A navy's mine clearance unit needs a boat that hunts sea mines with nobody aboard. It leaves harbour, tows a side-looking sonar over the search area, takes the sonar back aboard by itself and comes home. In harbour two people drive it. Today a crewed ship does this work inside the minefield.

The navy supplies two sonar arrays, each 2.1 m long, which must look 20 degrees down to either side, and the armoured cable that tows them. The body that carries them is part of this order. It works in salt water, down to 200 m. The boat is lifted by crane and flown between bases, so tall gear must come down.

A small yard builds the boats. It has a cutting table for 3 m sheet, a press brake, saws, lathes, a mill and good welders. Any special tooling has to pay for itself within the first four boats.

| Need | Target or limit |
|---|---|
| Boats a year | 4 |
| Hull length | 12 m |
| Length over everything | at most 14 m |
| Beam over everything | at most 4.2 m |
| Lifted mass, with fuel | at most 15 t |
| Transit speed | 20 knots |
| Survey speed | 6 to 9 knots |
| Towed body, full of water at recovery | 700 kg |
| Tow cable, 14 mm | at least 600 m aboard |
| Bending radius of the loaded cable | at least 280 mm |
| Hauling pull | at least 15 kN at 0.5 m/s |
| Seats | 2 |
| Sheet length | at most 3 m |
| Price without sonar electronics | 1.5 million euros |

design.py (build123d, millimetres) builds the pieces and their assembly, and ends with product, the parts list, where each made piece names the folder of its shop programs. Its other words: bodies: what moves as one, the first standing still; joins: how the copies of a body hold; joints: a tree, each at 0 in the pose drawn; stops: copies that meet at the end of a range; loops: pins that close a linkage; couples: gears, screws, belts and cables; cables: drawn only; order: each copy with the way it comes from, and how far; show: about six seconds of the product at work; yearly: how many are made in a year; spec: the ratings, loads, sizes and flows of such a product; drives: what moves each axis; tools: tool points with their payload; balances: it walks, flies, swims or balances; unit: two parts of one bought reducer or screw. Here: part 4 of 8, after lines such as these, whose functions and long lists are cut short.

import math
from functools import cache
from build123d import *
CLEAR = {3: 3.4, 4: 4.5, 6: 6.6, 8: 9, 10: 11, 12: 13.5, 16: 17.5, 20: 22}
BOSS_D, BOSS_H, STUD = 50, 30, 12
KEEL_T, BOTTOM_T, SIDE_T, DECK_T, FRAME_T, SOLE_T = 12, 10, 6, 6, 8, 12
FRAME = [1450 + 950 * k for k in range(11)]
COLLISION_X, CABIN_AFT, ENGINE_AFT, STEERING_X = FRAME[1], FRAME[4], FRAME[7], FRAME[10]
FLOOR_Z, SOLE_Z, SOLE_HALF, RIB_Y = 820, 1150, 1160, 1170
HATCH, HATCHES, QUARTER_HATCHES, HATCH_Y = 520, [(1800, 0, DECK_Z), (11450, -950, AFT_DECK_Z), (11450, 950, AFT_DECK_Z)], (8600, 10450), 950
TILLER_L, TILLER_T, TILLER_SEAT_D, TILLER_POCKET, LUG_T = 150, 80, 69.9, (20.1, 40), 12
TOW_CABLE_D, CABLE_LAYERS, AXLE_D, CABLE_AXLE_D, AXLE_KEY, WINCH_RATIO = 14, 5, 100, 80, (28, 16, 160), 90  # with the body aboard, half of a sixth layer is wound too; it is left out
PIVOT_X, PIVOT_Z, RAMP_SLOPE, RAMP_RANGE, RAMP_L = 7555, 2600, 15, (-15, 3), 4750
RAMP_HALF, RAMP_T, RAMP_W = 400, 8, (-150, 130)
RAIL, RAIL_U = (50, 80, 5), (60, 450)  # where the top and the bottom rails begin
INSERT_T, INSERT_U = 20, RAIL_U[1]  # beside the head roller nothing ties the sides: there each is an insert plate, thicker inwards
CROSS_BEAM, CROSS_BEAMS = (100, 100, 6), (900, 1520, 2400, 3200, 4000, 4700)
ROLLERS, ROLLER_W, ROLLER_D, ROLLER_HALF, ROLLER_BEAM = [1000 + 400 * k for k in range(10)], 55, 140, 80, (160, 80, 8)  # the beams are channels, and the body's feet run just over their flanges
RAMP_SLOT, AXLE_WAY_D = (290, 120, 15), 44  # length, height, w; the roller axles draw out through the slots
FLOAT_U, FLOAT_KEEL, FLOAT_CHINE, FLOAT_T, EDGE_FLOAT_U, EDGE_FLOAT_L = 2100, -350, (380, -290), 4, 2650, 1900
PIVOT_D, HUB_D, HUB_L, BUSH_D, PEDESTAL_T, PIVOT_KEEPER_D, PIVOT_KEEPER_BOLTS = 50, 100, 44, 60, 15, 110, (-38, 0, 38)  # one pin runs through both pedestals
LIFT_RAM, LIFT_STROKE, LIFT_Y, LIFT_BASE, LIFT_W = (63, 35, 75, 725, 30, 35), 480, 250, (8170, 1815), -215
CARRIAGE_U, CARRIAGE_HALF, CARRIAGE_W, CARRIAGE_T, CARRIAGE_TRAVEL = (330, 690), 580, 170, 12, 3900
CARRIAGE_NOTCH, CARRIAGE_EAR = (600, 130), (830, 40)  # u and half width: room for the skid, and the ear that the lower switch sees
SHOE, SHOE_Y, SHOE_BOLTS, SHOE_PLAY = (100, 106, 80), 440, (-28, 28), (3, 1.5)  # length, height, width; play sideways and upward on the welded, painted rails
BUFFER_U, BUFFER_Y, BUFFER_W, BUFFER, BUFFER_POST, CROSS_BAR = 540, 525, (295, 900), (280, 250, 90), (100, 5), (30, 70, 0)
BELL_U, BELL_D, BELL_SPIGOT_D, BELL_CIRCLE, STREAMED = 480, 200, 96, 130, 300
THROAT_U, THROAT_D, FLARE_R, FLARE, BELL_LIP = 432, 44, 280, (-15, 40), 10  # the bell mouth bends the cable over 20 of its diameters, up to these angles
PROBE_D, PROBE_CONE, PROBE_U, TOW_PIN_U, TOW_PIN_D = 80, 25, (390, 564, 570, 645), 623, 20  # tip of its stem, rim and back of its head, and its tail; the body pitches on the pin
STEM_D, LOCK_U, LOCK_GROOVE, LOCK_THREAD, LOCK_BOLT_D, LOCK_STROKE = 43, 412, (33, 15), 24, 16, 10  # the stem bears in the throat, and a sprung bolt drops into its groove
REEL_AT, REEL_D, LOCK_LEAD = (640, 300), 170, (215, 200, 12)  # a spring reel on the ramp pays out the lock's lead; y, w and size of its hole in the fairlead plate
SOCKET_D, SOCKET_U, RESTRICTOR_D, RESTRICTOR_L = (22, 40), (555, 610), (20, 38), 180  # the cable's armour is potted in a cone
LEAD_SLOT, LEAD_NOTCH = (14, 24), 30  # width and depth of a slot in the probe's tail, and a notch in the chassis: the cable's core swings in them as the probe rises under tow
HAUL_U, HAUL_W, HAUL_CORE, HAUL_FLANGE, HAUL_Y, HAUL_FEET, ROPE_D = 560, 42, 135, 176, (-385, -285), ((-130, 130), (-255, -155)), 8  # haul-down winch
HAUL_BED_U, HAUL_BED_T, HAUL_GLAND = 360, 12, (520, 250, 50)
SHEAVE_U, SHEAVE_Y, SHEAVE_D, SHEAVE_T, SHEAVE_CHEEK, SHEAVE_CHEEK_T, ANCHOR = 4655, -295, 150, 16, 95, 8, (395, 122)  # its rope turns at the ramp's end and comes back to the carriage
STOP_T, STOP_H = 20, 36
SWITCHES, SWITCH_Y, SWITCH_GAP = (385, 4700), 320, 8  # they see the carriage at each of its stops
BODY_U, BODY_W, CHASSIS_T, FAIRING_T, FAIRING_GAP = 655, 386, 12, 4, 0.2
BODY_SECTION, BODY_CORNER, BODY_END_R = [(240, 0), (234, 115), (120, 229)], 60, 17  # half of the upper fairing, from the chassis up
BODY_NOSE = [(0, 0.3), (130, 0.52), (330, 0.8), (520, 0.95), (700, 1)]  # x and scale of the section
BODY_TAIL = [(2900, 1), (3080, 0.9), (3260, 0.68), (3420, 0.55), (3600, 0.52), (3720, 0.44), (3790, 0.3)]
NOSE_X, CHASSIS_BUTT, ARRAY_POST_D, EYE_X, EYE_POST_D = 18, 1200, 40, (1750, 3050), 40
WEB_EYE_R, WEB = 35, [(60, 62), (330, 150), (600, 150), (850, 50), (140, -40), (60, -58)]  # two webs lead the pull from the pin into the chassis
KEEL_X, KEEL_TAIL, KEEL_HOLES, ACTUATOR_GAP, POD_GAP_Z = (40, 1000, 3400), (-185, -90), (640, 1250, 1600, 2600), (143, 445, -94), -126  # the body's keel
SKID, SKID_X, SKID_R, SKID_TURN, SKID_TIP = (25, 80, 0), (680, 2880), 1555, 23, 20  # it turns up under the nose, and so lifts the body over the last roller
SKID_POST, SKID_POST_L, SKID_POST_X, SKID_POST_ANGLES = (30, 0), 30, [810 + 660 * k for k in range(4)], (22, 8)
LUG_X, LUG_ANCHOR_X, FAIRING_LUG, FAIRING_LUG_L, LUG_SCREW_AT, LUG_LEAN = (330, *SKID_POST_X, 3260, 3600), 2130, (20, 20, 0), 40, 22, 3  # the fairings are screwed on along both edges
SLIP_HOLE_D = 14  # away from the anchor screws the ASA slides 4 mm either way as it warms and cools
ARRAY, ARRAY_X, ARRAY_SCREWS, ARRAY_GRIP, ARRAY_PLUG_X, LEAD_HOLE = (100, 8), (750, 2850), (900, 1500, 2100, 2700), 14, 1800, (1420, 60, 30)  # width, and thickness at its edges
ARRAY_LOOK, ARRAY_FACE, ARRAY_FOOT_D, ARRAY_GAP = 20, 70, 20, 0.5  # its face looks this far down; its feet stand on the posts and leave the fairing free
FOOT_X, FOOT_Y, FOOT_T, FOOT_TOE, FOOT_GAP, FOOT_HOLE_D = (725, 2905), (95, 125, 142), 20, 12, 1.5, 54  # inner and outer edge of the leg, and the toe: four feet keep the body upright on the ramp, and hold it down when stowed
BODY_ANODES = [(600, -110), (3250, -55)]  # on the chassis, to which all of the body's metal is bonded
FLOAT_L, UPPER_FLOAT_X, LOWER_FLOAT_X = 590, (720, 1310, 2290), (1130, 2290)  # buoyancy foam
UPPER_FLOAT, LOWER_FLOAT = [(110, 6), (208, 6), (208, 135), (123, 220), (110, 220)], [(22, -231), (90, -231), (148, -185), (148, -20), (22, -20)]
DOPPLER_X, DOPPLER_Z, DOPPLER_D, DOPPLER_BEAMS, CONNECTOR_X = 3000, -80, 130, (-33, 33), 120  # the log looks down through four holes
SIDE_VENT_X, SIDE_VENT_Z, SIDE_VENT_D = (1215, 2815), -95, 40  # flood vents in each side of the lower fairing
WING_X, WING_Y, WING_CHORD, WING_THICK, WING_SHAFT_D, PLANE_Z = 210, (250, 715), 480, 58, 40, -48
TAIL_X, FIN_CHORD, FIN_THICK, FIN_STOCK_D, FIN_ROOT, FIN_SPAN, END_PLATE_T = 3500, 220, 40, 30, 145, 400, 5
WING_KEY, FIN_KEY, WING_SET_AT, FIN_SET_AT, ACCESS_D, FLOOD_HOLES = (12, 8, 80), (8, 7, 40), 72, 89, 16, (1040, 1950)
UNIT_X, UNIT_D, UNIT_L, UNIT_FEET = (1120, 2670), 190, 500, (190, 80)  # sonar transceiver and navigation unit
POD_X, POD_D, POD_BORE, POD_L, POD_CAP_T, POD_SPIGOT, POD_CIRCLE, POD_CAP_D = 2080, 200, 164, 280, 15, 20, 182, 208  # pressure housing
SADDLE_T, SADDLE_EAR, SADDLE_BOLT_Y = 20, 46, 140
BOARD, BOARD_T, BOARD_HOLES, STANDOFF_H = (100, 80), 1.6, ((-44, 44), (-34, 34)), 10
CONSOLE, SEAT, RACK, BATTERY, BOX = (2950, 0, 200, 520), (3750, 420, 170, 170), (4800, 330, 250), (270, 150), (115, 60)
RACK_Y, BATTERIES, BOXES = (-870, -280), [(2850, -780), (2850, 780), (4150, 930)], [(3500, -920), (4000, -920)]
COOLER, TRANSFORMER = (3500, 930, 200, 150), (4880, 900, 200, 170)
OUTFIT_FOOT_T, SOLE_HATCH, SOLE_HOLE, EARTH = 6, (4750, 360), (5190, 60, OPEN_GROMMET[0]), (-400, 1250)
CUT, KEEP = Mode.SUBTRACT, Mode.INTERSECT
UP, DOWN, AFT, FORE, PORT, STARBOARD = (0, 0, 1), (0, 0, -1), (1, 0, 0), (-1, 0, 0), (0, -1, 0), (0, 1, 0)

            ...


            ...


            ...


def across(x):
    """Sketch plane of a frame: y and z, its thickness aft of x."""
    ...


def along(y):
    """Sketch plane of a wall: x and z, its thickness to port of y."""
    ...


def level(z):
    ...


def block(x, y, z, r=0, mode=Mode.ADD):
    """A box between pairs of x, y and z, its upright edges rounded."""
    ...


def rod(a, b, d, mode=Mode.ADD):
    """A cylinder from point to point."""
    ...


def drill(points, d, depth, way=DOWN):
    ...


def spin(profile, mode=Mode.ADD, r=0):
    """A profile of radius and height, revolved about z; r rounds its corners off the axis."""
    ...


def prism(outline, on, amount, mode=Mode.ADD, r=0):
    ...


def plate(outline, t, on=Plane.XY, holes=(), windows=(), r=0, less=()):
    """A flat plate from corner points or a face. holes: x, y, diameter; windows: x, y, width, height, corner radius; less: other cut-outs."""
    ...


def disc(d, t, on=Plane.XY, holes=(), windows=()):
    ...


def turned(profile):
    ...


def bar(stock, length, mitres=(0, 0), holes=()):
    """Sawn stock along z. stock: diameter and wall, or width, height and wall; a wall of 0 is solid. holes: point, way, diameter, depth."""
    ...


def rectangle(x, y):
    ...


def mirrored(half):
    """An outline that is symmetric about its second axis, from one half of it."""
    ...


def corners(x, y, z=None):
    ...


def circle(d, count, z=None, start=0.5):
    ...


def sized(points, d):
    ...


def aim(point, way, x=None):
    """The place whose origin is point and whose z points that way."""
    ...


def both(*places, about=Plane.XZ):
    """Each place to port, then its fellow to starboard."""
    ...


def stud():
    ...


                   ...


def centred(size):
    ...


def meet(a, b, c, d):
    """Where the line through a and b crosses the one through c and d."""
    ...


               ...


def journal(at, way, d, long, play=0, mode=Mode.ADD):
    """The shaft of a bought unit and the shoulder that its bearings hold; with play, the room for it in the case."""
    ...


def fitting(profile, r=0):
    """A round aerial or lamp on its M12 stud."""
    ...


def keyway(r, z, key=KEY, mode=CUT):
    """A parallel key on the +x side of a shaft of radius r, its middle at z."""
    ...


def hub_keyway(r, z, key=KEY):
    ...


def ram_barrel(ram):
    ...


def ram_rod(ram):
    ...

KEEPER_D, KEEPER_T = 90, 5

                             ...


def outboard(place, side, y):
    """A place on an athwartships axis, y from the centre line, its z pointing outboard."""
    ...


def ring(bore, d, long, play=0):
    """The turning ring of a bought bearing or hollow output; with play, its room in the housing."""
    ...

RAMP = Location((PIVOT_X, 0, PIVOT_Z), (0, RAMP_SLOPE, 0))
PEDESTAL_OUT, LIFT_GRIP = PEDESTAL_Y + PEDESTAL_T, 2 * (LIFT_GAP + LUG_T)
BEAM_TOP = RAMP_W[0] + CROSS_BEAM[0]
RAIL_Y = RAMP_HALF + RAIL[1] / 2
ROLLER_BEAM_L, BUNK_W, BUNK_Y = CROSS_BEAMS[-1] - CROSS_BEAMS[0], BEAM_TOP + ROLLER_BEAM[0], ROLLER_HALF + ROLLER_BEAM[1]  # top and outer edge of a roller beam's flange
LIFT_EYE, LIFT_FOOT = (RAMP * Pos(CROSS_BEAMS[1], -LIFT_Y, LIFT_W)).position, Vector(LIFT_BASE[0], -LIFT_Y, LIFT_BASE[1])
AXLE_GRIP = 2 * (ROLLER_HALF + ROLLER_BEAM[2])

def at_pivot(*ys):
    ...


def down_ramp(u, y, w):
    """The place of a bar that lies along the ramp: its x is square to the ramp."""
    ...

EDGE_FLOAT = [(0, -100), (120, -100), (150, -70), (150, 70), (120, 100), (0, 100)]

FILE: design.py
def make_edge_float():
    with BuildPart() as part:
        prism(EDGE_FLOAT, Plane.XY, EDGE_FLOAT_L)
        drill([(ROLLER_W - BEAM_TOP, -100, u - EDGE_FLOAT_U) for u in ROLLERS if 0 < u - EDGE_FLOAT_U < EDGE_FLOAT_L], AXLE_WAY_D, 200, STARBOARD)
    return part.part


def make_ramp_lug(): return plate(mirrored([(30, -50), (50, -30), (50, RAMP_W[0] - LIFT_W)]), LUG_T, along(LUG_T / 2), [(0, 0, LIFT_RAM[4] + 0.3)])


def make_slipway_lug():
    x, z = LIFT_BASE
    return plate([on_slipway(x - 55), on_slipway(x + 130), (x + 130, on_slipway(x + 130)[1] + 15), (x + 42, z - 45), (x + 42, z + 15), (x + 15, z + 45), (x - 25, z + 45), (x - 55, z + 20)], LUG_T, along(LUG_T / 2), [(x, z, LIFT_RAM[4] + 0.3)])


def make_lift_barrel(): return ram_barrel(LIFT_RAM)
def make_lift_rod(): return ram_rod(LIFT_RAM)
def make_carriage_switch(): return fitting([(20, 0), (20, CARRIAGE_W - SWITCH_GAP - BEAM_TOP - BOSS_H)])
def make_cable_reel(): return fitting([(40, 0), (40, 15), (REEL_D / 2, 15), (REEL_D / 2, 160), (45, 160), (45, 175)])
def make_stop_lug(): return plate(rectangle((-30, 30), (0, STOP_H)), LUG_T, across(0))
def make_stop_pad(): return plate(rectangle((-30, 30), (0, STOP_H)), STOP_T, across(0))


STOP_U = (CARRIAGE_U[0], CARRIAGE_U[1] + CARRIAGE_TRAVEL)
STOP_PADS = both(*[RAMP * Pos(u, -RAIL_Y - 10, RAMP_W[1]) for u in (STOP_U[0] - STOP_T, STOP_U[1])])
STOP_LUGS = both(*[RAMP * Pos(u, -RAIL_Y - 10, RAMP_W[1]) for u in (STOP_U[0] - STOP_T - LUG_T, STOP_U[1] + STOP_T)])
PIVOT_ENDS, REEL = at_pivot(PEDESTAL_OUT), RAMP * Pos(*REEL_AT, BEAM_TOP)
PIVOT_SCREWS = [at * Pos(x, 0, KEEPER_T) for x in PIVOT_KEEPER_BOLTS for at in PIVOT_ENDS]
SWITCH_BOSSES = [RAMP * Pos(u, SWITCH_Y, BEAM_TOP) for u in SWITCHES]
LIFT_FOOT_PINS, LIFT_EYE_PINS = [both(aim(p - (0, LIFT_GRIP / 2, 0), PORT, UP)) for p in (LIFT_FOOT, LIFT_EYE)]
HULL_KEEPERS = [keeper_place(at, LIFT_GRIP) for at in LIFT_FOOT_PINS]
RAMP_KEEPERS = [keeper_place(at, LIFT_GRIP) for at in LIFT_EYE_PINS]
ROLLER_AXLES = [RAMP * aim((u, -AXLE_GRIP / 2, ROLLER_W), PORT, AFT) for u in ROLLERS]
ROLLER_NUTS = [keeper_place(at, AXLE_GRIP) for at in ROLLER_AXLES]

# ---- Haul-down winch
HAUL, ROPE_R = RAMP * Pos(HAUL_U, 0, HAUL_W), (HAUL_CORE + ROPE_D) / 2
ROPE_W, HAUL_FOOT, ANCHOR_Y = HAUL_W + ROPE_R, BEAM_TOP - HAUL_W, SHEAVE_Y + SHEAVE_D / 2
SHEAVE, SHEAVE_GRIP = RAMP * Pos(SHEAVE_U, SHEAVE_Y, ROPE_W), SHEAVE_T + 1 + 2 * SHEAVE_CHEEK_T
HAUL_BOLTS = [HAUL * aim((*p, HAUL_FOOT - HAUL_BED_T), DOWN) for p in corners(*HAUL_FEET)]
FORK, FORK_HALF = RAMP * Pos(ANCHOR[0], ANCHOR_Y, ANCHOR[1]), 13
FORK_BOLT, SHEAVE_AXLE = FORK * aim((0, -FORK_HALF, 0), PORT, AFT), SHEAVE * Pos(0, 0, SHEAVE_GRIP / 2)


def make_haul_down_bed():
    holes = [(HAUL_U + x, y, CLEAR[12]) for x, y in corners(*HAUL_FEET)] + [HAUL_GLAND]
    half = [(HAUL_BED_U, RAMP_HALF - INSERT_T), (INSERT_U, RAMP_HALF - INSERT_T), (INSERT_U, RAMP_HALF - RAMP_T), (CROSS_BEAMS[0] - CROSS_BEAM[0] / 2, RAMP_HALF - RAMP_T)]
    return plate([(u, -y) for u, y in half] + half[::-1], HAUL_BED_T, level(BEAM_TOP - HAUL_BED_T), holes)


def make_haul_down_winch():
    side = HAUL_Y[1] + 6
    with BuildPart() as winch:
        block((-150, 150), (side, side + 150), (HAUL_FOOT, HAUL_FOOT + 36), 10)
        prism(rectangle((-70, 70), (HAUL_FOOT, 58)), along(side + 150), 150, r=15)  # gearbox
        rod((0, side + 150, 0), (0, 180, 0), 116)  # motor, brake and encoder
        journal((0, side, 0), STARBOARD, 50, 110, 0.05, CUT)
        drill(corners(*HAUL_FEET, HAUL_FOOT), 12, 36, UP)
    return winch.part


def make_haul_down_drum():
    with BuildPart() as drum:
        rod((0, HAUL_Y[0], 0), (0, HAUL_Y[1], 0), HAUL_CORE)
        for y, way in zip(HAUL_Y, (-5, 5)):
            rod((0, y, 0), (0, y + way, 0), HAUL_FLANGE)
        rod((0, HAUL_Y[1], 0), (0, HAUL_Y[1] + 6, 0), 50)
        journal((0, HAUL_Y[1] + 6, 0), STARBOARD, 50, 110)
    return drum.part


def make_sheave():
    floor, rim, half = (SHEAVE_D - ROPE_D) / 2, SHEAVE_D / 2 + 5, SHEAVE_T / 2
    return turned([(10.05, -half), (rim, -half), (rim, 2 - half), (floor, -ROPE_D / 2), (floor, ROPE_D / 2), (rim, half - 2), (rim, half), (10.05, half)])


def make_sheave_cheek(): return plate(rectangle((-SHEAVE_CHEEK, RAMP_L - SHEAVE_U), (RAMP_T - RAMP_HALF - SHEAVE_Y, SHEAVE_CHEEK)), SHEAVE_CHEEK_T, holes=[(0, 0, 20.3)])
def make_rope_lug(): return plate([(-60, CARRIAGE_W - ANCHOR[1]), (-20, -16), (16, -16), (16, 18), (46, CARRIAGE_W - ANCHOR[1])], LUG_T, along(LUG_T / 2), [(0, 0, CLEAR[10])])


def make_rope_fork():
    with BuildPart() as fork:
        prism(rectangle((-13, 40), (-12, 12)), along(FORK_HALF), 2 * FORK_HALF, r=6)
        rod((40, 0, 0), (110, 0, 0), 15)
        block((-13, 24), (-LUG_T / 2, LUG_T / 2), (-12, 12), mode=CUT)
        drill([(0, FORK_HALF, 0)], CLEAR[10], 2 * FORK_HALF, PORT)
    return fork.part


# ---- Carriage
CARRIAGE_TOP = CARRIAGE_W + CARRIAGE_T
SHOE_U = (CARRIAGE_U[0] + SHOE[0] / 2, CARRIAGE_U[1] - SHOE[0] / 2)
SHOE_BOLT_Y = SHOE_Y + SHOE[2] - 20
SHOES = both(*[RAMP * Pos(u, -SHOE_Y, CARRIAGE_W) for u in SHOE_U], about=Plane.YZ)
SHOE_SCREWS = [RAMP * aim((u + k, s * SHOE_BOLT_Y, CARRIAGE_W - SHOE[1]), DOWN) for u in SHOE_U for k in SHOE_BOLTS for s in (-1, 1)]
BUFFERS = both(RAMP * Pos(BUFFER_U, -BUFFER_Y, CARRIAGE_TOP))
BUFFER_FOOT, BUFFER_H = [w - CARRIAGE_TOP for w in BUFFER_W]  # the foam stands clear of the quarters as the carriage runs between them
CROSS_BAR_L = 2 * BUFFER_Y + 80
CROSS_BAR_BOLTS = [at * Pos(0, 0, BUFFER_H + CROSS_BAR[0]) for at in BUFFERS]
BELL_BOLTS = circle(BELL_CIRCLE, 4)
BELL_PLACE = down_ramp(BELL_U + CARRIAGE_T, 0, BODY_W)
BELL_SCREWS = [BELL_PLACE * aim((*p, -CARRIAGE_T), DOWN) for p in BELL_BOLTS]


def in_bell(u): return u - BELL_U - CARRIAGE_T


def flare(angle, r=FLARE_R):
    """Radius and z of the bell mouth's bore where it slopes so much; with a smaller r, of a point behind it."""
    return THROAT_D / 2 + FLARE_R - r * cos(angle), in_bell(THROAT_U) + r * sin(angle)


BELL_LIPS = [flare(a, FLARE_R - BELL_LIP) for a in FLARE]
BELL_ENDS = (BELL_LIPS[0][1] - BELL_LIP, BELL_LIPS[1][1] + BELL_LIP)
BELL = [(BELL_LIPS[0][0], BELL_ENDS[0]), (BELL_SPIGOT_D / 2 - 2, BELL_ENDS[0]), (BELL_SPIGOT_D / 2, BELL_ENDS[0] + 2), (BELL_SPIGOT_D / 2, 0), (BELL_D / 2, 0),
        (BELL_D / 2, BELL_ENDS[1] - 2), (BELL_D / 2 - 2, BELL_ENDS[1]), (BELL_LIPS[1][0], BELL_ENDS[1])]


def make_carriage_plate():
    (fore, aft), (notch, gap), (ear, half) = CARRIAGE_U, CARRIAGE_NOTCH, CARRIAGE_EAR
    outline = [(fore, -CARRIAGE_HALF), (aft, -CARRIAGE_HALF), (aft, -gap), (notch, -gap), (notch, gap), (aft, gap),
               (aft, SWITCH_Y - half), (ear, SWITCH_Y - half), (ear, SWITCH_Y + half), (aft, SWITCH_Y + half), (aft, CARRIAGE_HALF), (fore, CARRIAGE_HALF)]
    return plate(outline, CARRIAGE_T, level(CARRIAGE_W), [(u + k, s * SHOE_BOLT_Y, 10) for u in SHOE_U for k in SHOE_BOLTS for s in (-1, 1)], r=15)


def make_fairlead_plate():
    outline = mirrored([(SHOE_Y, CARRIAGE_TOP), (SHOE_Y, CARRIAGE_TOP + 25), (120, BODY_W + 65), (70, BODY_W + 105)])
    return plate(outline, CARRIAGE_T, across(BELL_U), [(0, BODY_W, BELL_SPIGOT_D + 0.3), LOCK_LEAD, *[(a, BODY_W + b, CLEAR[10]) for a, b in BELL_BOLTS]])


def make_fairlead_knee(): return plate([(CARRIAGE_U[0] + 20, CARRIAGE_TOP), (BELL_U, CARRIAGE_TOP), (BELL_U, BODY_W + 60), (BELL_U - 20, BODY_W + 60)], CARRIAGE_T, along(-105))
def make_buffer_post(): return bar(BUFFER_POST, BUFFER_H - CARRIAGE_T)
def make_post_cap(): return disc(BUFFER_POST[0] - 4, CARRIAGE_T, holes=[(0, 0, 12)])
def make_cross_bar(): return bar(CROSS_BAR, CROSS_BAR_L, holes=[((CROSS_BAR[0] / 2, 0, CROSS_BAR_L / 2 + s * BUFFER_Y), FORE, CLEAR[12], CROSS_BAR[0]) for s in (-1, 1)])


def make_bell_mouth():
    with BuildPart() as bell:
        with BuildSketch(Plane.XZ):
            with BuildLine():
                Polyline(*BELL)
                ThreePointArc(flare(FLARE[0]), flare(0), flare(FLARE[1]))
                for end in (0, -1):
                    TangentArc(BELL[end], flare(FLARE[end]), tangent=(-1, 0))
            make_face()
        revolve(axis=Axis.Z)
        drill([(*p, 0) for p in BELL_BOLTS], 10, 33, UP)
        drill([(BELL_SPIGOT_D / 2, 0, in_bell(LOCK_U))], LOCK_THREAD, BELL_SPIGOT_D / 2, FORE)  # on top, where the cable never bears
    return bell.part


PROBE_LOCK, LOCK_NOSE = RAMP * Pos(LOCK_U, 0, BODY_W + BELL_SPIGOT_D / 2), 22


def make_probe_lock():
    r = LOCK_BOLT_D / 2 + 0.05
    return turned([(r, -LOCK_NOSE), (LOCK_THREAD / 2, -LOCK_NOSE), (LOCK_THREAD / 2, 0), (25, 0), (25, 125), (20, 130), (0, 130), (0, 60 + LOCK_STROKE), (15, 60 + LOCK_STROKE), (15, 40), (r, 40)])


def make_lock_bolt():
    """The flats on its nose bear on the wall of the probe's groove."""
    r, tip, flat = LOCK_BOLT_D / 2, (LOCK_GROOVE[0] - BELL_SPIGOT_D) / 2 + 0.5, LOCK_GROOVE[1] / 2 - 0.5
    with BuildPart() as bolt:
        spin([(0, tip), (r - 0.5, tip), (r, tip + 0.5), (r, 40), (14.95, 40), (14.95, 60), (0, 60)])
        for side in (-1, 1):
            block((side * flat, side * r), (-r, r), (tip, tip + 8), mode=CUT)
    return bolt.part


def make_carriage_shoe():
    long, high, wide = SHOE
    with BuildPart() as shoe:
        block((-long / 2, long / 2), (-wide, 0), (-high, 0))
        block((-long, long), (SHOE_Y - RAMP_HALF - RAIL[1] - SHOE_PLAY[0], 0), (RAMP_W[1] - CARRIAGE_W - RAIL[0] - SHOE_PLAY[1], RAMP_W[1] - CARRIAGE_W), mode=CUT)
        drill([(x, SHOE_Y - SHOE_BOLT_Y, 0) for x in SHOE_BOLTS], CLEAR[10], high)
    return shoe.part


@cache
def make_wing_buffer():
    with BuildPart() as buffer:
        for z, size in ((BUFFER_FOOT, BUFFER[0]), (BUFFER_H, BUFFER[1])):
            with BuildSketch(level(z)):
                RectangleRounded(size, size, BUFFER[2] - (BUFFER[0] - size) / 2)
        loft(ruled=True)
        fillet(buffer.edges().group_by(Axis.Z)[-1], 30)
        drill([(0, 0, 0)], BUFFER_POST[0] + 0.4, BUFFER_H, UP)
    return buffer.part


# ---- Tow probe: it stays on the cable, and the body comes off it by one pin and one plug
def on_cone(u):
    r, z = flare(PROBE_CONE)
    return r + (in_bell(u) - z) * tan(PROBE_CONE), in_bell(u)


PROBE_Z, SOCKET = [in_bell(u) for u in PROBE_U], [(d / 2, in_bell(u)) for d, u in zip(SOCKET_D, SOCKET_U)]
STEM_END = flare(PROBE_CONE)[1] - (flare(PROBE_CONE)[0] - STEM_D / 2) / tan(PROBE_CONE)
PROBE_GROOVE = (LOCK_GROOVE[0] / 2, *[in_bell(LOCK_U) + s * LOCK_GROOVE[1] / 2 for s in (-1, 1)])  # radius of its floor, and its sides
PROBE = [(SOCKET[0][0], PROBE_Z[0]), (RESTRICTOR_D[1] / 2, PROBE_Z[0]), (STEM_D / 2, PROBE_Z[0] + 6), (STEM_D / 2, STEM_END), on_cone(PROBE_U[1]), (on_cone(PROBE_U[1])[0], PROBE_Z[2]), (PROBE_D / 2, PROBE_Z[2]),
         (PROBE_D / 2, PROBE_Z[3] - 3), (PROBE_D / 2 - 3, PROBE_Z[3]), (SOCKET[1][0], PROBE_Z[3]), *SOCKET[::-1]]
LEAD_AT = TOW_PIN_D / 2 + 4.5  # the cable's core passes over the pin


def make_tow_probe():
    with BuildPart() as probe:
        spin(PROBE)
        spin(rectangle((PROBE_GROOVE[0], STEM_D), PROBE_GROOVE[1:]), CUT)
        drill([(0, PROBE_D / 2, in_bell(TOW_PIN_U))], TOW_PIN_D + 0.5, PROBE_D, PORT)
        with BuildSketch(across(PROBE_D / 2)):
            with Locations((0, PROBE_Z[3])):
                SlotOverall(2 * (PROBE_U[3] - SOCKET_U[1]), LEAD_SLOT[0], rotation=90)
        extrude(amount=-LEAD_SLOT[1], mode=CUT)
    return probe.part


def make_cable_socket():
    with BuildPart() as socket:
        spin([(0, SOCKET[0][1]), *SOCKET, (0, SOCKET[1][1])])
        drill([(LEAD_AT, 0, SOCKET[1][1])], 8, 10)
    return socket.part


def make_bend_restrictor():
    bore, spigot, face = TOW_CABLE_D / 2 + 0.1, SOCKET[0][0] - 0.1, PROBE_Z[0]
    return turned([(bore, face - RESTRICTOR_L), (RESTRICTOR_D[0] / 2, face - RESTRICTOR_L), (RESTRICTOR_D[1] / 2, face), (spigot, face), (spigot, face + 35), (bore, face + 35)])


# ---- Towed sonar body
BODY = RAMP * Pos(BODY_U, 0, BODY_W)
BODY_HALF = BODY_SECTION[2][1] + CHASSIS_T / 2
POD_HALF, SADDLE_AT = POD_L / 2 + POD_CAP_T, (POD_L - SADDLE_T) / 2  # the saddles lie against the caps
POD_WINDOW = 2 * POD_HALF + 240
TOW_PIN_X, WEB_Y, EYE_POST_L = TOW_PIN_U - BODY_U, PROBE_D / 2 + 0.5, BODY_SECTION[2][1]
TOW_PIN_GRIP = 2 * (WEB_Y + CHASSIS_T)
TOW_PIN = BODY * aim((TOW_PIN_X, -TOW_PIN_GRIP / 2, 0), PORT, AFT)
SKID_Z = ROLLER_W + ROLLER_D / 2 + SKID[0] - BODY_W  # its top, 1 mm under the fairing
FACET_MIDDLE = (Vector(0, *BODY_SECTION[1]) + Vector(0, *BODY_SECTION[2])) / 2 + Vector(0, 0, CHASSIS_T / 2)
ARRAYS = both(aim((0, -FACET_MIDDLE.Y, -FACET_MIDDLE.Z), (0, -1, -1), AFT), about=across(ARRAY_PLUG_X))  # the starboard one is turned end for end
ARRAY_POST_AT = FACET_MIDDLE - Vector(0, 1, 1).normalized() * FAIRING_T
ARRAY_POST_L = ARRAY_POST_AT.Z - CHASSIS_T / 2
DOPPLER = BODY * aim((DOPPLER_X, 0, DOPPLER_Z), DOWN, AFT)
SOLE_OF_FEET = BUNK_W + FOOT_GAP - BODY_W
FEET = [BODY * at for at in both(*[Pos(x, 0, 0) for x in FOOT_X], about=across(0))]
ANODE_BOSSES = [BODY * Pos(*p, CHASSIS_T / 2) for p in BODY_ANODES]


def on_skid(angle, r=SKID_R):
    """x and z where the skid has turned up by this angle, r from the centre of its bend."""
    return SKID_X[0] - r * sin(angle), SKID_Z + SKID_R - r * cos(angle)


SKID_POSTS = [aim((x, 0, z), (-sin(a), 0, -cos(a)), STARBOARD) for a, (x, z) in [*[(a, on_skid(a, SKID_R - 0.05)) for a in SKID_POST_ANGLES], *[(0, (x, SKID_Z)) for x in SKID_POST_X]]]
# The three tail actuators: z along the fin's stock, x aft; the foot lies on the chassis
TAIL = [aim((TAIL_X, 0, PLANE_Z), PORT, AFT), aim((TAIL_X, 0, PLANE_Z), STARBOARD, AFT), aim((TAIL_X, 0, CHASSIS_T / 2 - 2), UP, AFT)]


def body_section(scale, wall, below):
    """Half of the section at this scale, less a wall, closed so far below the chassis."""
    lean = (BODY_SECTION[0][0] - BODY_SECTION[1][0]) / BODY_SECTION[1][1]
    (y0, _), (y1, z1), (y2, z2) = [(scale * y, scale * z) for y, z in BODY_SECTION]
    knee = wall * tan(22.5)
    with BuildLine(mode=Mode.PRIVATE) as line:
        points = mirrored([(y0 - wall + below * lean, -below), (y1 - wall + knee * lean, z1 - knee - wall * lean / 2), (y2 - knee, z2 - wall)])
        FilletPolyline(*points, radius=scale * BODY_CORNER - wall)
        Line(points[-1], points[0])
    return Face(line.wire())


@cache
def body_form(wall=0, below=0):
    """The outside of a fairing; with a wall, the tool that it is formed over."""
    with BuildPart() as form:
        for rows in (BODY_NOSE, [BODY_NOSE[-1], BODY_TAIL[0]], BODY_TAIL):
            sections = []
            for k, (x, scale) in enumerate(rows):
                a, b = rows[max(k - 1, 0)], rows[min(k + 1, len(rows) - 1)]
                slant = BODY_SECTION[0][0] * (b[1] - a[1]) / (b[0] - a[0]) * (scale < 1) * (1.25 if x == BODY_TAIL[-1][0] else 1)
                end = (x == BODY_NOSE[0][0]) - (x == BODY_TAIL[-1][0])
                sections.append(Plane((x + end * (wall + 2 * FAIRING_GAP), 0, CHASSIS_T / 2), STARBOARD, AFT) * body_section(scale + end * wall * slant / BODY_SECTION[0][0], wall * math.hypot(1, slant), below))
            loft(sections)
        fillet([e for e in form.faces().filter_by(Plane.YZ).edges() if e.center().Z > CHASSIS_T], BODY_END_R - wall)
    return form.part


def fairing(holes):
    with BuildPart() as shell:
        add(body_form())
        add(body_form(FAIRING_T, 5), mode=CUT)
        split(bisect_by=level(CHASSIS_T / 2 + FAIRING_GAP))
        split(bisect_by=across(NOSE_X + 1))
        for point, way, d, depth in holes:
            drill([point], d, depth, way)
    return shell.part


@cache
def fairing_lugs():
    """Station, place of the lug and place of its screw, for the upper fairing: each lug stands square to the wall."""
    found = []
    for x, side in corners(LUG_X, (-1, 1)):
        z = CHASSIS_T / 2 + LUG_SCREW_AT * cos(LUG_LEAN) + FAIRING_LUG[0] / 2 * sin(LUG_LEAN)
        inside, normal = max(body_form(FAIRING_T, 5).find_intersection_points(Axis((x, 0, z), STARBOARD)), key=lambda hit: side * hit[0].Y)
        out = Vector(normal.X, normal.Y, 0).normalized()
        way, upright = out * cos(LUG_LEAN) + Vector(UP) * sin(LUG_LEAN), Vector(UP) * cos(LUG_LEAN) - out * sin(LUG_LEAN)
        outside = min((hit[0] for hit in body_form().find_intersection_points(Axis(inside, way))), key=lambda p: (p - inside).length)
        found.append((x, aim(inside - out * 0.1 - way * FAIRING_LUG[0] / 2 - upright * LUG_SCREW_AT, upright, way), aim(outside, way)))
    return found


def hole_at(place, d, depth, start=1):
    """A hole against the z of a place."""
    return (place * Pos(0, 0, start)).position, (place * Pos(0, 0, -1)).position - place.position, d, depth + start


def lug_holes(): return [hole_at(screw, CLEAR[6] if x == LUG_ANCHOR_X else SLIP_HOLE_D, FAIRING_T + 1) for x, _, screw in fairing_lugs()]


TURNED_OVER = Rot(180, 0, 0)
UPPER_HOLES = [((TAIL_X, 0, BODY_HALF), DOWN, FIN_STOCK_D + 10, BODY_HALF - 50), ((TAIL_X, -200, TAIL[2].position.Z + FIN_SET_AT), STARBOARD, ACCESS_D, 150),
               *[((x, 0, BODY_HALF), DOWN, ACCESS_D, FAIRING_T) for x in FLOOD_HOLES], *[((x, 0, BODY_HALF), DOWN, EYE_POST_D + 10, 40) for x in EYE_X]]
LOWER_HOLES = [*[((x, s * 300, -PLANE_Z), (0, -s, 0), d + 10, 250) for x, d in ((WING_X, WING_SHAFT_D), (TAIL_X, FIN_STOCK_D)) for s in (-1, 1)],
               *[hole_at(TURNED_OVER * at, SKID_POST[0] + 12, SKID_POST_L) for at in SKID_POSTS],
               *[hole_at(TURNED_OVER * at * Pos(x, 0, 0), d, FAIRING_T + 1) for at in ARRAYS for x, d in [*[(x, ARRAY_FOOT_D + 8) for x in ARRAY_SCREWS], (ARRAY_PLUG_X, 32)]],
               *[((x, s * (FOOT_Y[0] + FOOT_Y[2]) / 2, BODY_HALF), DOWN, FOOT_HOLE_D, 45) for x in FOOT_X for s in (-1, 1)],
               *[((x, s * 70, BODY_HALF), DOWN, 40, FAIRING_T) for x in FLOOD_HOLES for s in (-1, 1)],
               *[((DOPPLER_X + a, b, BODY_HALF), DOWN, 50, 40) for a, b in corners(DOPPLER_BEAMS, DOPPLER_BEAMS)],
               *[((x, s * 250, -SIDE_VENT_Z), (0, -s, 0), SIDE_VENT_D, 30) for x in SIDE_VENT_X for s in (-1, 1)],
               *[((x, y, BODY_HALF), DOWN, ACCESS_D, BODY_HALF - 50) for x, y in ((WING_X, WING_SET_AT), (TAIL_X, -FIN_SET_AT), (TAIL_X, FIN_SET_AT))]]


def make_upper_fairing(): return fairing(UPPER_HOLES + lug_holes())
def make_lower_fairing(): return fairing(LOWER_HOLES + lug_holes())
def make_fairing_lug(): return bar(FAIRING_LUG, FAIRING_LUG_L, (-LUG_LEAN, 0), [((FAIRING_LUG[0] / 2, 0, LUG_SCREW_AT), FORE, 6, FAIRING_LUG[0])])
def on_lugs(k): return [BODY * half * lug[k] for half in (Location(), TURNED_OVER) for lug in fairing_lugs()]


WING_BOLTS, TAIL_BOLTS = corners((WING_X - 45, WING_X + 45), (-30, 30)), [(TAIL_X + x, y) for x in (-42, 42) for y in (-70, -49, 49, 70)]
FIN_BOLTS, CONNECTOR_BOLTS = [(TAIL_X + x, 0) for x in (-75, 75)], [(CONNECTOR_X, y) for y in (-25, 25)]
UNIT_HOLES = corners(*[(-a, a) for a in UNIT_FEET], 0)
UNIT_BOLTS = [(x + a, b) for x in UNIT_X for a, b, _ in UNIT_HOLES]
SADDLE_BOLTS = corners((POD_X - SADDLE_AT, POD_X + SADDLE_AT), (-SADDLE_BOLT_Y, SADDLE_BOLT_Y))


def chassis(x0, x1):
    """The middle plate of the body; its edge lies flush between the fairings."""
    half = lambda rows: [(x, scale * BODY_SECTION[0][0]) for x, scale in rows]
    with BuildSketch() as outline:
        with BuildLine():
            Spline(*half(BODY_NOSE))
            Line(*half([BODY_NOSE[-1], BODY_TAIL[0]]))
            Spline(*half(BODY_TAIL))
            Polyline(half(BODY_TAIL)[-1], (BODY_TAIL[-1][0], 0), (0, 0), half(BODY_NOSE)[0])
        make_face()
        mirror(about=Plane.XZ)
        Polygon(*rectangle((x0, x1), (-300, 300)), align=None, mode=KEEP)
    holes = sized(WING_BOLTS + TAIL_BOLTS + FIN_BOLTS + UNIT_BOLTS + CONNECTOR_BOLTS, CLEAR[8]) + sized(SADDLE_BOLTS, CLEAR[10]) + [(LEAD_HOLE[0], s * LEAD_HOLE[1], LEAD_HOLE[2]) for s in (-1, 1)]
    windows = [(POD_X, 0, POD_WINDOW, POD_CAP_D + 6, 10), (NOSE_X, 0, 2 * (KEEL_X[0] - NOSE_X), LEAD_NOTCH, 6)]
    return plate(outline.sketch, CHASSIS_T, level(-CHASSIS_T / 2), [h for h in holes if x0 < h[0] < x1], [w for w in windows if x0 <= w[0] < x1])


def make_fore_chassis(): return chassis(NOSE_X, CHASSIS_BUTT)
def make_aft_chassis(): return chassis(CHASSIS_BUTT, BODY_TAIL[-1][0])
def make_array_post(): return bar((ARRAY_POST_D, 0), ARRAY_POST_L, (0, -45), [((0, 0, ARRAY_POST_L), Vector(-1, 0, -1).normalized(), 8, 17)])
def make_skid_post(): return bar(SKID_POST, SKID_POST_L, holes=[((0, 0, SKID_POST_L), DOWN, 10, SKID_POST_L)])
def make_body_anode(): return fitting([(40, 0), (40, 30), (30, 40)])
def make_eye_post(): return bar((EYE_POST_D, 0), EYE_POST_L, holes=[((0, 0, EYE_POST_L), DOWN, 16, 36)])


def body_keel(x0, x1):
    """It stands under the chassis, with gaps for the wing's actuator, the pressure housing and the log."""
    top, r, (steep, shallow) = -CHASSIS_T / 2, SKID_R - 0.05 - SKID_POST_L, SKID_POST_ANGLES
    foot, knee = SKID_Z + SKID_POST_L, on_skid((steep + shallow) / 2, r / cos((steep - shallow) / 2))
    log = (DOPPLER_X - DOPPLER_D / 2 - 10, DOPPLER_X + DOPPLER_D / 2 + 10)
    outline = [(KEEL_X[0], top), (KEEL_X[0], knee[1] + (knee[0] - KEEL_X[0]) * tan(steep)), knee, meet(knee, on_skid(shallow, r), *height(foot)), (log[0], foot), (log[0], DOPPLER_Z),
               (log[1], DOPPLER_Z), (log[1], KEEL_TAIL[0]), (KEEL_X[2], KEEL_TAIL[1]), (KEEL_X[2], top)]
    with BuildSketch() as blank:
        Polygon(*outline, align=None)
        for x, z in ((ACTUATOR_GAP[:2], ACTUATOR_GAP[2]), ((POD_X - POD_WINDOW / 2, POD_X + POD_WINDOW / 2), POD_GAP_Z)):
            with Locations((sum(x) / 2, 0)):
                RectangleRounded(x[1] - x[0], -2 * z, 6, mode=CUT)
        Polygon(*rectangle((x0, x1), (-BODY_HALF, 0)), align=None, mode=KEEP)
    return plate(blank.sketch, CHASSIS_T, along(CHASSIS_T / 2), [(x, foot / 2, 90) for x in KEEL_HOLES if x0 < x < x1])


def make_fore_keel(): return body_keel(*KEEL_X[:2])
def make_aft_keel(): return body_keel(*KEEL_X[1:])


def make_body_web():
    """Its slot goes over the chassis."""
    slot = CHASSIS_T / 2 + 0.1
    with BuildSketch() as blank:
        Polygon((TOW_PIN_X, -WEB_EYE_R), *WEB[:3:-1], (WEB[4][0], -slot), (NOSE_X, -slot), (NOSE_X, slot), (WEB[3][0], slot), *WEB[3::-1], (TOW_PIN_X, WEB_EYE_R), align=None)
        with Locations((TOW_PIN_X, 0)):
            Circle(WEB_EYE_R)
    return plate(blank.sketch, CHASSIS_T, along(-WEB_Y), [(TOW_PIN_X, 0, TOW_PIN_D + 0.3)])


def body_float(section):
    with BuildPart() as part:
        prism(section, Plane.XY, FLOAT_L)
    return part.part


def make_upper_float(): return body_float(UPPER_FLOAT)
def make_lower_float(): return body_float(LOWER_FLOAT)
def float_places(xs): return [BODY * at for x in xs for at in (aim((x + FLOAT_L, 0, 0), FORE, PORT), aim((x, 0, 0), AFT, STARBOARD))]


def make_eye_bolt():
    with BuildPart() as eye:
        spin([(0, -27), (8, -27), (8, 0), (17.5, 0), (17.5, 6), (11, 13), (0, 13)])
        with Locations(aim((0, 0, 32), STARBOARD)):
            Torus(24.5, 7)
    return eye.part


def make_doppler_head():
    with BuildPart() as head:
        rod((0, 0, 0), (0, 0, 85), DOPPLER_D)
        for x, y in corners(DOPPLER_BEAMS, DOPPLER_BEAMS):
            rod((x, y, 85), (x, y, 98), 36)
        stud()
    return head.part


def make_tow_connector():
    with BuildPart() as connector:
        block((-25, 25), (-36, 36), (0, 20), 6)
        rod((-60, 0, 20), (45, 0, 20), 32)
        drill([(0, y, 0) for _, y in CONNECTOR_BOLTS], 8, 20, UP)
    return connector.part


def make_body_unit():
    long, wide = UNIT_FEET
    with BuildPart() as unit:
        rod((-UNIT_L / 2, 0, UNIT_D / 2 + 10), (UNIT_L / 2, 0, UNIT_D / 2 + 10), UNIT_D)
        for x in (-long, long):
            block((x - 15, x + 15), (-wide - 12, wide + 12), (0, UNIT_D / 2), 5)
        drill(UNIT_HOLES, 8, 20, UP)
    return unit.part


def make_skid():
    r = SKID_R + SKID[0] / 2
    with BuildPart() as skid:
        with BuildLine(Plane.XZ):
            Line((SKID_X[1], on_skid(0, r)[1]), on_skid(0, r))
            bend = ThreePointArc(*[on_skid(k * SKID_TURN / 2, r) for k in range(3)])
            PolarLine(bend @ 1, SKID_TIP, 180 - SKID_TURN)
        with BuildSketch(across(SKID_X[1])):
            with Locations((0, on_skid(0, r)[1])):
                Rectangle(SKID[1], SKID[0])
        sweep()
        with Locations(*[at * Pos(0, 0, SKID[0] + 0.05) for at in SKID_POSTS]):
            CounterSinkHole(CLEAR[10] / 2, 11.5, SKID[0] + 1, 90)
    return skid.part


def make_body_foot():
    inner, outer, toe = FOOT_Y
    top, heel = -CHASSIS_T / 2, SOLE_OF_FEET + FOOT_TOE
    return plate([(-inner, top), (-outer, top), (-outer, heel), (-toe, heel), (-toe, SOLE_OF_FEET), (-inner, SOLE_OF_FEET)], FOOT_T, across(-FOOT_T / 2))

def make_sonar_array():
    """A wedge: it lies on the fairing's chamfer, and its face stands steeper."""
    half, edge, tilt = ARRAY[0] / 2, ARRAY_GAP + ARRAY[1], 45 - ARRAY_LOOK
    with BuildPart() as array:
        prism([(-half, ARRAY_GAP), (half, ARRAY_GAP), (half, edge), (half - ARRAY_FACE * cos(tilt), edge + ARRAY_FACE * sin(tilt)), (-half, edge)], across(ARRAY_X[0]), ARRAY_X[1] - ARRAY_X[0])
        block(ARRAY_X, (-half, half), (0, ARRAY[0]), 40, KEEP)
        for x in ARRAY_SCREWS:
            rod((x, 0, -FAIRING_T), (x, 0, ARRAY_GAP), ARRAY_FOOT_D)
        rod((ARRAY_PLUG_X, 0, ARRAY_GAP), (ARRAY_PLUG_X, 0, -35), 22)  # its socket reaches in through the fairing
        drill([(x, 0, -FAIRING_T) for x in ARRAY_SCREWS], CLEAR[8], ARRAY[0], UP)
        drill([(x, 0, ARRAY_GRIP) for x in ARRAY_SCREWS], 15, ARRAY[0], UP)
    return array.part


def foil(chord, thick):
    """Points of a NACA four-digit section with a blunt tail, its stock at three tenths of the chord."""
    stations = [(1 - cos(a)) / 2 for a in range(0, 181, 3)]
    half = [(chord * (s - 0.3), 5 * thick * (0.2969 * s ** 0.5 - 0.126 * s - 0.3516 * s ** 2 + 0.2843 * s ** 3 - 0.1015 * s ** 4) + s) for s in stations]
    return [(x, -y) for x, y in half[:0:-1]] + half


WING_VOIDS = [[(-115, -9), (-30, -22), (-30, 22), (-115, 9)], [(30, -22), (130, -17), (130, 17), (30, 22)], [(138, -16), (270, -4), (270, 4), (138, 16)]]
WING_L = WING_Y[1] - WING_Y[0]


def blade(chord, thick, bore, span, pin, voids=()):
    with BuildPart() as part:
        with BuildSketch():
            with BuildLine():
                Spline(*foil(chord, thick))
                Line(foil(chord, thick)[-1], foil(chord, thick)[0])
            make_face()
            Circle(bore / 2 + 0.25, mode=CUT)
            for void in voids:
                Polygon(*void, align=None, mode=CUT)
        extrude(amount=span)
        drill([(0, thick, PIN_AT)], pin[0], 2 * thick, PORT)
    return part.part


PIN_AT, WING_PIN, FIN_PIN = 150, (10, 55), (8, 40)  # the pins stand well out from the root, where the bending has gone into the blade
WING_SHAFT_L, FIN_STOCK, FIN_KEY_AT = 2 * WING_Y[0] + 600, (30, FIN_ROOT + 200), 55


def make_wing(): return blade(WING_CHORD, WING_THICK, WING_SHAFT_D, WING_L, WING_PIN, WING_VOIDS)
def make_tail_fin(): return blade(FIN_CHORD, FIN_THICK, FIN_STOCK_D, FIN_SPAN, FIN_PIN)
def make_spring_pin(d, long): return turned(rectangle((0.3 * d, d / 2), (0, long)))


def keyed_shaft(d, long, key, key_at, pin, pins_at):
    with BuildPart() as shaft:
        add(bar((d, 0), long, holes=[((0, d, z), PORT, pin[0], 2 * d) for z in pins_at]))
        keyway(d / 2, key_at, key)
    return shaft.part


def make_wing_shaft(): return keyed_shaft(WING_SHAFT_D, WING_SHAFT_L, WING_KEY, WING_SHAFT_L / 2, WING_PIN, [WING_SHAFT_L / 2 + s * (WING_Y[0] + PIN_AT) for s in (-1, 1)])
def make_fin_stock(): return keyed_shaft(FIN_STOCK_D, FIN_STOCK[1] - FIN_STOCK[0], FIN_KEY, FIN_KEY_AT - FIN_STOCK[0], FIN_PIN, [FIN_ROOT + PIN_AT - FIN_STOCK[0]])


@cache
def make_set_screw():
    with BuildPart() as screw:
        spin([(0, -10), (2.75, -10), (4, -8.75), (4, 0), (0, 0)])
        with BuildSketch():
            RegularPolygon(2, 6, major_radius=False)
        extrude(amount=-4, mode=CUT)
    return screw.part


def end_plate(chord, high):
    with BuildSketch() as oval:
        with Locations((0.2 * chord, 0)):
            Ellipse(chord / 2 + 25, high / 2)
    return plate(oval.sketch, END_PLATE_T)


def make_wing_tip(): return end_plate(WING_CHORD, 110)
def make_plane_tip(): return end_plate(FIN_CHORD, 150)


def make_wing_actuator():
    with BuildPart() as case:
        block((-62, 62), (-60, 60), (PLANE_Z - 42, -CHASSIS_T / 2), 10)
        rod((60, 0, PLANE_Z), (230, 0, PLANE_Z), 76)  # motor and gearing
        drill([(x - WING_X, y, -CHASSIS_T / 2) for x, y in WING_BOLTS], 8, 20)
        with Locations(aim((0, -60, PLANE_Z), STARBOARD)):
            add(turned(ring(0, 56, 120, 0.05)), mode=CUT)
    return case.part


def keyed_output(bore, key, inside, floor, set_at):
    """An actuator's hollow output, and its hub with a set screw on the -y side. inside: where it begins in the case, and its diameter and length there."""
    start, d, long = inside
    end = set_at + 10
    with BuildPart() as output:
        spin([(r, z + start) for r, z in ring(0, d, long)])
        spin([(0, start + long), (d / 2, start + long), (d / 2, start + long + 0.5), (bore / 2 + 10, start + long + 0.5), (bore / 2 + 10, end), (0, end)])
        drill([(0, 0, floor)], bore, end - floor, UP)
        hub_keyway(bore / 2, (floor, end), key)
        drill([(0, 0, set_at)], 8, bore, PORT)
    return output.part


def set_screw(place, bore, at): return place * aim((0, -bore / 2 - 10, at), PORT)
def make_wing_output(): return keyed_output(WING_SHAFT_D, WING_KEY, (-60, 56, 120), -60, WING_SET_AT)
def make_tail_output(): return keyed_output(FIN_STOCK_D, FIN_KEY, (20, 42, 60), FIN_STOCK[0], FIN_SET_AT)


def make_plane_actuator():
    """A plane's hangs by the foot on its +y side, and the fin's stands on the ears at its end."""
    foot = -PLANE_Z - CHASSIS_T / 2
    with BuildPart() as case:
        block((-55, 55), (-32, foot), (2, 80), 10)
        block((-90, 90), (-15, 15), (2, 24), 10)
        drill([(x - TAIL_X, foot, y) for x, y in TAIL_BOLTS if y > 0], 8, 20, PORT)
        drill([(x - TAIL_X, 0, 2) for x, _ in FIN_BOLTS], 8, 20, UP)
        with Locations((0, 0, 20)):
            add(turned(ring(0, 42, 60, 0.05)), mode=CUT)
    return case.part


POD_SCREWS_AT = circle(POD_CIRCLE, 6)
POD_TUBE = [(POD_BORE / 2, 2 - POD_L / 2), (POD_BORE / 2 + 1, -POD_L / 2), (POD_D / 2, -POD_L / 2), (POD_D / 2, POD_L / 2), (POD_BORE / 2 + 1, POD_L / 2), (POD_BORE / 2, POD_L / 2 - 2)]
SEAL_CORD, SEAL_GROOVE = 4, (POD_BORE / 2 - 3.2, -13, -7.5)  # radius of its floor, and its sides
SPIGOT_R = POD_BORE / 2 - 0.05
POD_CAP = [(8, -POD_SPIGOT), (SPIGOT_R - 1, -POD_SPIGOT), (SPIGOT_R, 1 - POD_SPIGOT), (SPIGOT_R, SEAL_GROOVE[1]), SEAL_GROOVE[:2], SEAL_GROOVE[::2], (SPIGOT_R, SEAL_GROOVE[2]), (SPIGOT_R, 0),
           (POD_CAP_D / 2, 0), (POD_CAP_D / 2, POD_CAP_T - 1), (POD_CAP_D / 2 - 1, POD_CAP_T), (8, POD_CAP_T)]
POD = BODY * aim((POD_X, 0, 0), AFT, STARBOARD)
POD_ENDS = [outboard(POD, s, POD_L / 2) for s in (-1, 1)]
POD_BOARD = POD_ENDS[0] * aim((0, 0, -POD_SPIGOT), DOWN, AFT)
BOARD_AT = corners(*BOARD_HOLES)


def make_pod_tube():
    with BuildPart() as tube:
        spin(POD_TUBE)
        for side in (-1, 1):
            drill([(*p, side * POD_L / 2) for p in POD_SCREWS_AT], 6, 18, (0, 0, -side))
    return tube.part


def make_pod_cap():
    with BuildPart() as cap:
        spin(POD_CAP)
        drill([(*p, POD_CAP_T) for p in POD_SCREWS_AT], CLEAR[6], POD_CAP_T)
        drill([(*p, -POD_SPIGOT) for p in BOARD_AT], 3, 9, UP)
    return cap.part


def make_pod_seal():
    with BuildPart() as seal:
        Torus(SEAL_GROOVE[0] + SEAL_CORD / 2, SEAL_CORD / 2)
    return seal.part


def make_penetrator(): return turned([(5, -18), (8, -18), (8, 0), (15, 0), (15, 14), (11, 30), (5, 30)])


def make_pod_saddle():
    with BuildPart() as saddle:
        with BuildSketch():
            Circle(POD_D / 2 + 22)
            Rectangle(2 * SADDLE_BOLT_Y + 36, 2 * SADDLE_EAR + CHASSIS_T)
            split(bisect_by=Plane.XZ.offset(-CHASSIS_T / 2), keep=Keep.BOTTOM)
            Circle(POD_D / 2, mode=CUT)
        extrude(amount=SADDLE_T / 2, both=True)
        fillet([e for e in saddle.edges().filter_by(Axis.Z) if e.center().Y > SADDLE_EAR and POD_D / 2 < abs(e.center().X) < SADDLE_BOLT_Y], 10)
        drill([(s * SADDLE_BOLT_Y, CHASSIS_T / 2, 0) for s in (-1, 1)], CLEAR[10], SADDLE_EAR, STARBOARD)
    return saddle.part


def make_controller_board(): return plate(centred(BOARD), BOARD_T, holes=sized(BOARD_AT, 3.2), r=2)


@cache
def make_standoff():
    with BuildPart() as standoff:
        with BuildSketch():
            RegularPolygon(2.75, 6, major_radius=False)
        extrude(amount=STANDOFF_H)
        rod((0, 0, 0), (0, 0, -6), 3)
        drill([(0, 0, STANDOFF_H)], 3, 7)
    return standoff.part


def make_fairing_screw(): return turned([(0, -20), (3, -20), (3, 0), (12, 0), (12, 1.5), (5.25, 2), (4, 4.5), (0, 5.3)])
def make_countersunk_screw(): return turned([(0, -50), (5, -50), (5, -6.2), (11.2, 0), (0, 0)])


def standoffs(board): return [board * Pos(*p) for p in BOARD_AT]
def board_screws(board): return [board * Pos(*p, STANDOFF_H + BOARD_T) for p in BOARD_AT]


WINGS = [BODY * aim((WING_X, s * WING_Y[0], PLANE_Z), (0, s, 0), AFT) for s in (-1, 1)]
FINS = [BODY * at for at in TAIL]
SADDLES = [BODY * aim((POD_X + u, 0, 0), (s, 0, 0), STARBOARD) for s in (1, -1) for u in (-SADDLE_AT, SADDLE_AT)]
SADDLE_SCREWS = [BODY * Pos(*p, CHASSIS_T / 2 + SADDLE_EAR) for p in SADDLE_BOLTS]
SADDLE_NUTS = [BODY * aim((*p, -CHASSIS_T / 2 - SADDLE_EAR), DOWN) for p in SADDLE_BOLTS]
POD_SCREWS = [at * Pos(*p, POD_CAP_T) for p in POD_SCREWS_AT for at in POD_ENDS]
ACTUATOR_SCREWS = [BODY * Pos(*p, CHASSIS_T / 2) for p in WING_BOLTS + TAIL_BOLTS]
FIN_SCREWS = [BODY * aim((*p, -CHASSIS_T / 2), DOWN) for p in FIN_BOLTS + UNIT_BOLTS + CONNECTOR_BOLTS]
ARRAY_BOLTS = [BODY * at for x in ARRAY_SCREWS for at in both(ARRAYS[0] * Pos(x, 0, ARRAY_GRIP))]
ARRAY_POSTS = [BODY * aim((x, s * ARRAY_POST_AT.Y, -CHASSIS_T / 2), DOWN, (0, s, 0)) for x in ARRAY_SCREWS for s in (-1, 1)]
WING_HUB, FIN_HUBS = BODY * aim((WING_X, 0, PLANE_Z), PORT, AFT), [FINS[0], FINS[1] * Rot(0, 0, 180), FINS[2]]  # each with its set screw toward a hole in the fairing
EYE_POSTS = [BODY * Pos(x, 0, CHASSIS_T / 2) for x in EYE_X]
SKID_SCREWS = [BODY * at * Pos(0, 0, SKID[0] - 0.25) for at in SKID_POSTS]  # screws near the fairings are bought with a nylon patch: liquid thread lock cracks ASA
WING_PINS = [at * aim((0, -WING_PIN[1] / 2, PIN_AT), STARBOARD) for at in WINGS]
FIN_PINS = [at * aim((0, -FIN_PIN[1] / 2, FIN_ROOT + PIN_AT), STARBOARD) for at in FINS]


# ---- Cabin outfit
OUTFIT = {"Helm console": [(CONSOLE[0], 0, *CONSOLE[2:])], "Seat": [(SEAT[0], s * SEAT[1], *SEAT[2:]) for s in (-1, 1)], "Rack": [(RACK[0], y, *RACK[1:]) for y in RACK_Y],
          "Battery bank": [(*p, *BATTERY) for p in BATTERIES], "Controller box": [(*p, *BOX) for p in BOXES], "Air conditioner": [COOLER], "Transformer": [TRANSFORMER]}
OUTFIT_BOLTS = [Pos(x + a, y + b, SOLE_Z + OUTFIT_FOOT_T) for items in OUTFIT.values() for x, y, long, wide in items for a, b in corners((-long, long), (-wide, wide))]


def on_sole(name):
    return [Pos(x, y, SOLE_Z) for x, y, *_ in OUTFIT[name]]


def sole(side):
    outline = [(COLLISION_X + FRAME_T, 0), (COLLISION_X + FRAME_T, side * 950), (FRAME[2] - 50, side * SOLE_HALF), (CABIN_AFT, side * SOLE_HALF), (CABIN_AFT, 0)]
    return plate(outline, SOLE_T, level(SOLE_Z - SOLE_T), [(at.position.X, at.position.Y, 8) for at in OUTFIT_BOLTS if side * at.position.Y > 0] + [(SOLE_HOLE[0], side * SOLE_HOLE[1], SOLE_HOLE[2])],
                 [(*SOLE_HATCH, HATCH, HATCH, 60)] * (side > 0))


def make_port_sole(): return sole(-1)
def make_starboard_sole(): return sole(1)


def base_flange(long, wide):
    block((-long - 15, long + 15), (-wide - 15, wide + 15), (0, OUTFIT_FOOT_T), 12)
    drill(corners((-long, long), (-wide, wide), 0), CLEAR[8], OUTFIT_FOOT_T, UP)


def make_helm_console():
    with BuildPart() as console:
        prism([(-170, 0), (170, 0), (170, 600), (330, 750), (330, 820), (60, 900), (-40, 1200), (-170, 1200)], along(480), 960)
        rod((200, -400, 850), (215, -400, 1000), 40)  # joystick
        rod((200, 0, 850), (215, 0, 980), 60)  # throttles
        base_flange(*CONSOLE[2:])
        drill([(-100, 0, 1200)], STUD, 25)
    return console.part


def make_seat():
    with BuildPart() as seat:
        rod((0, 0, 0), (0, 0, 560), 160)
        prism([(-240, 560), (230, 560), (300, 1300), (200, 1300), (130, 680), (-240, 680)], along(135), 270, r=30)
        base_flange(*SEAT[2:])
    return seat.part
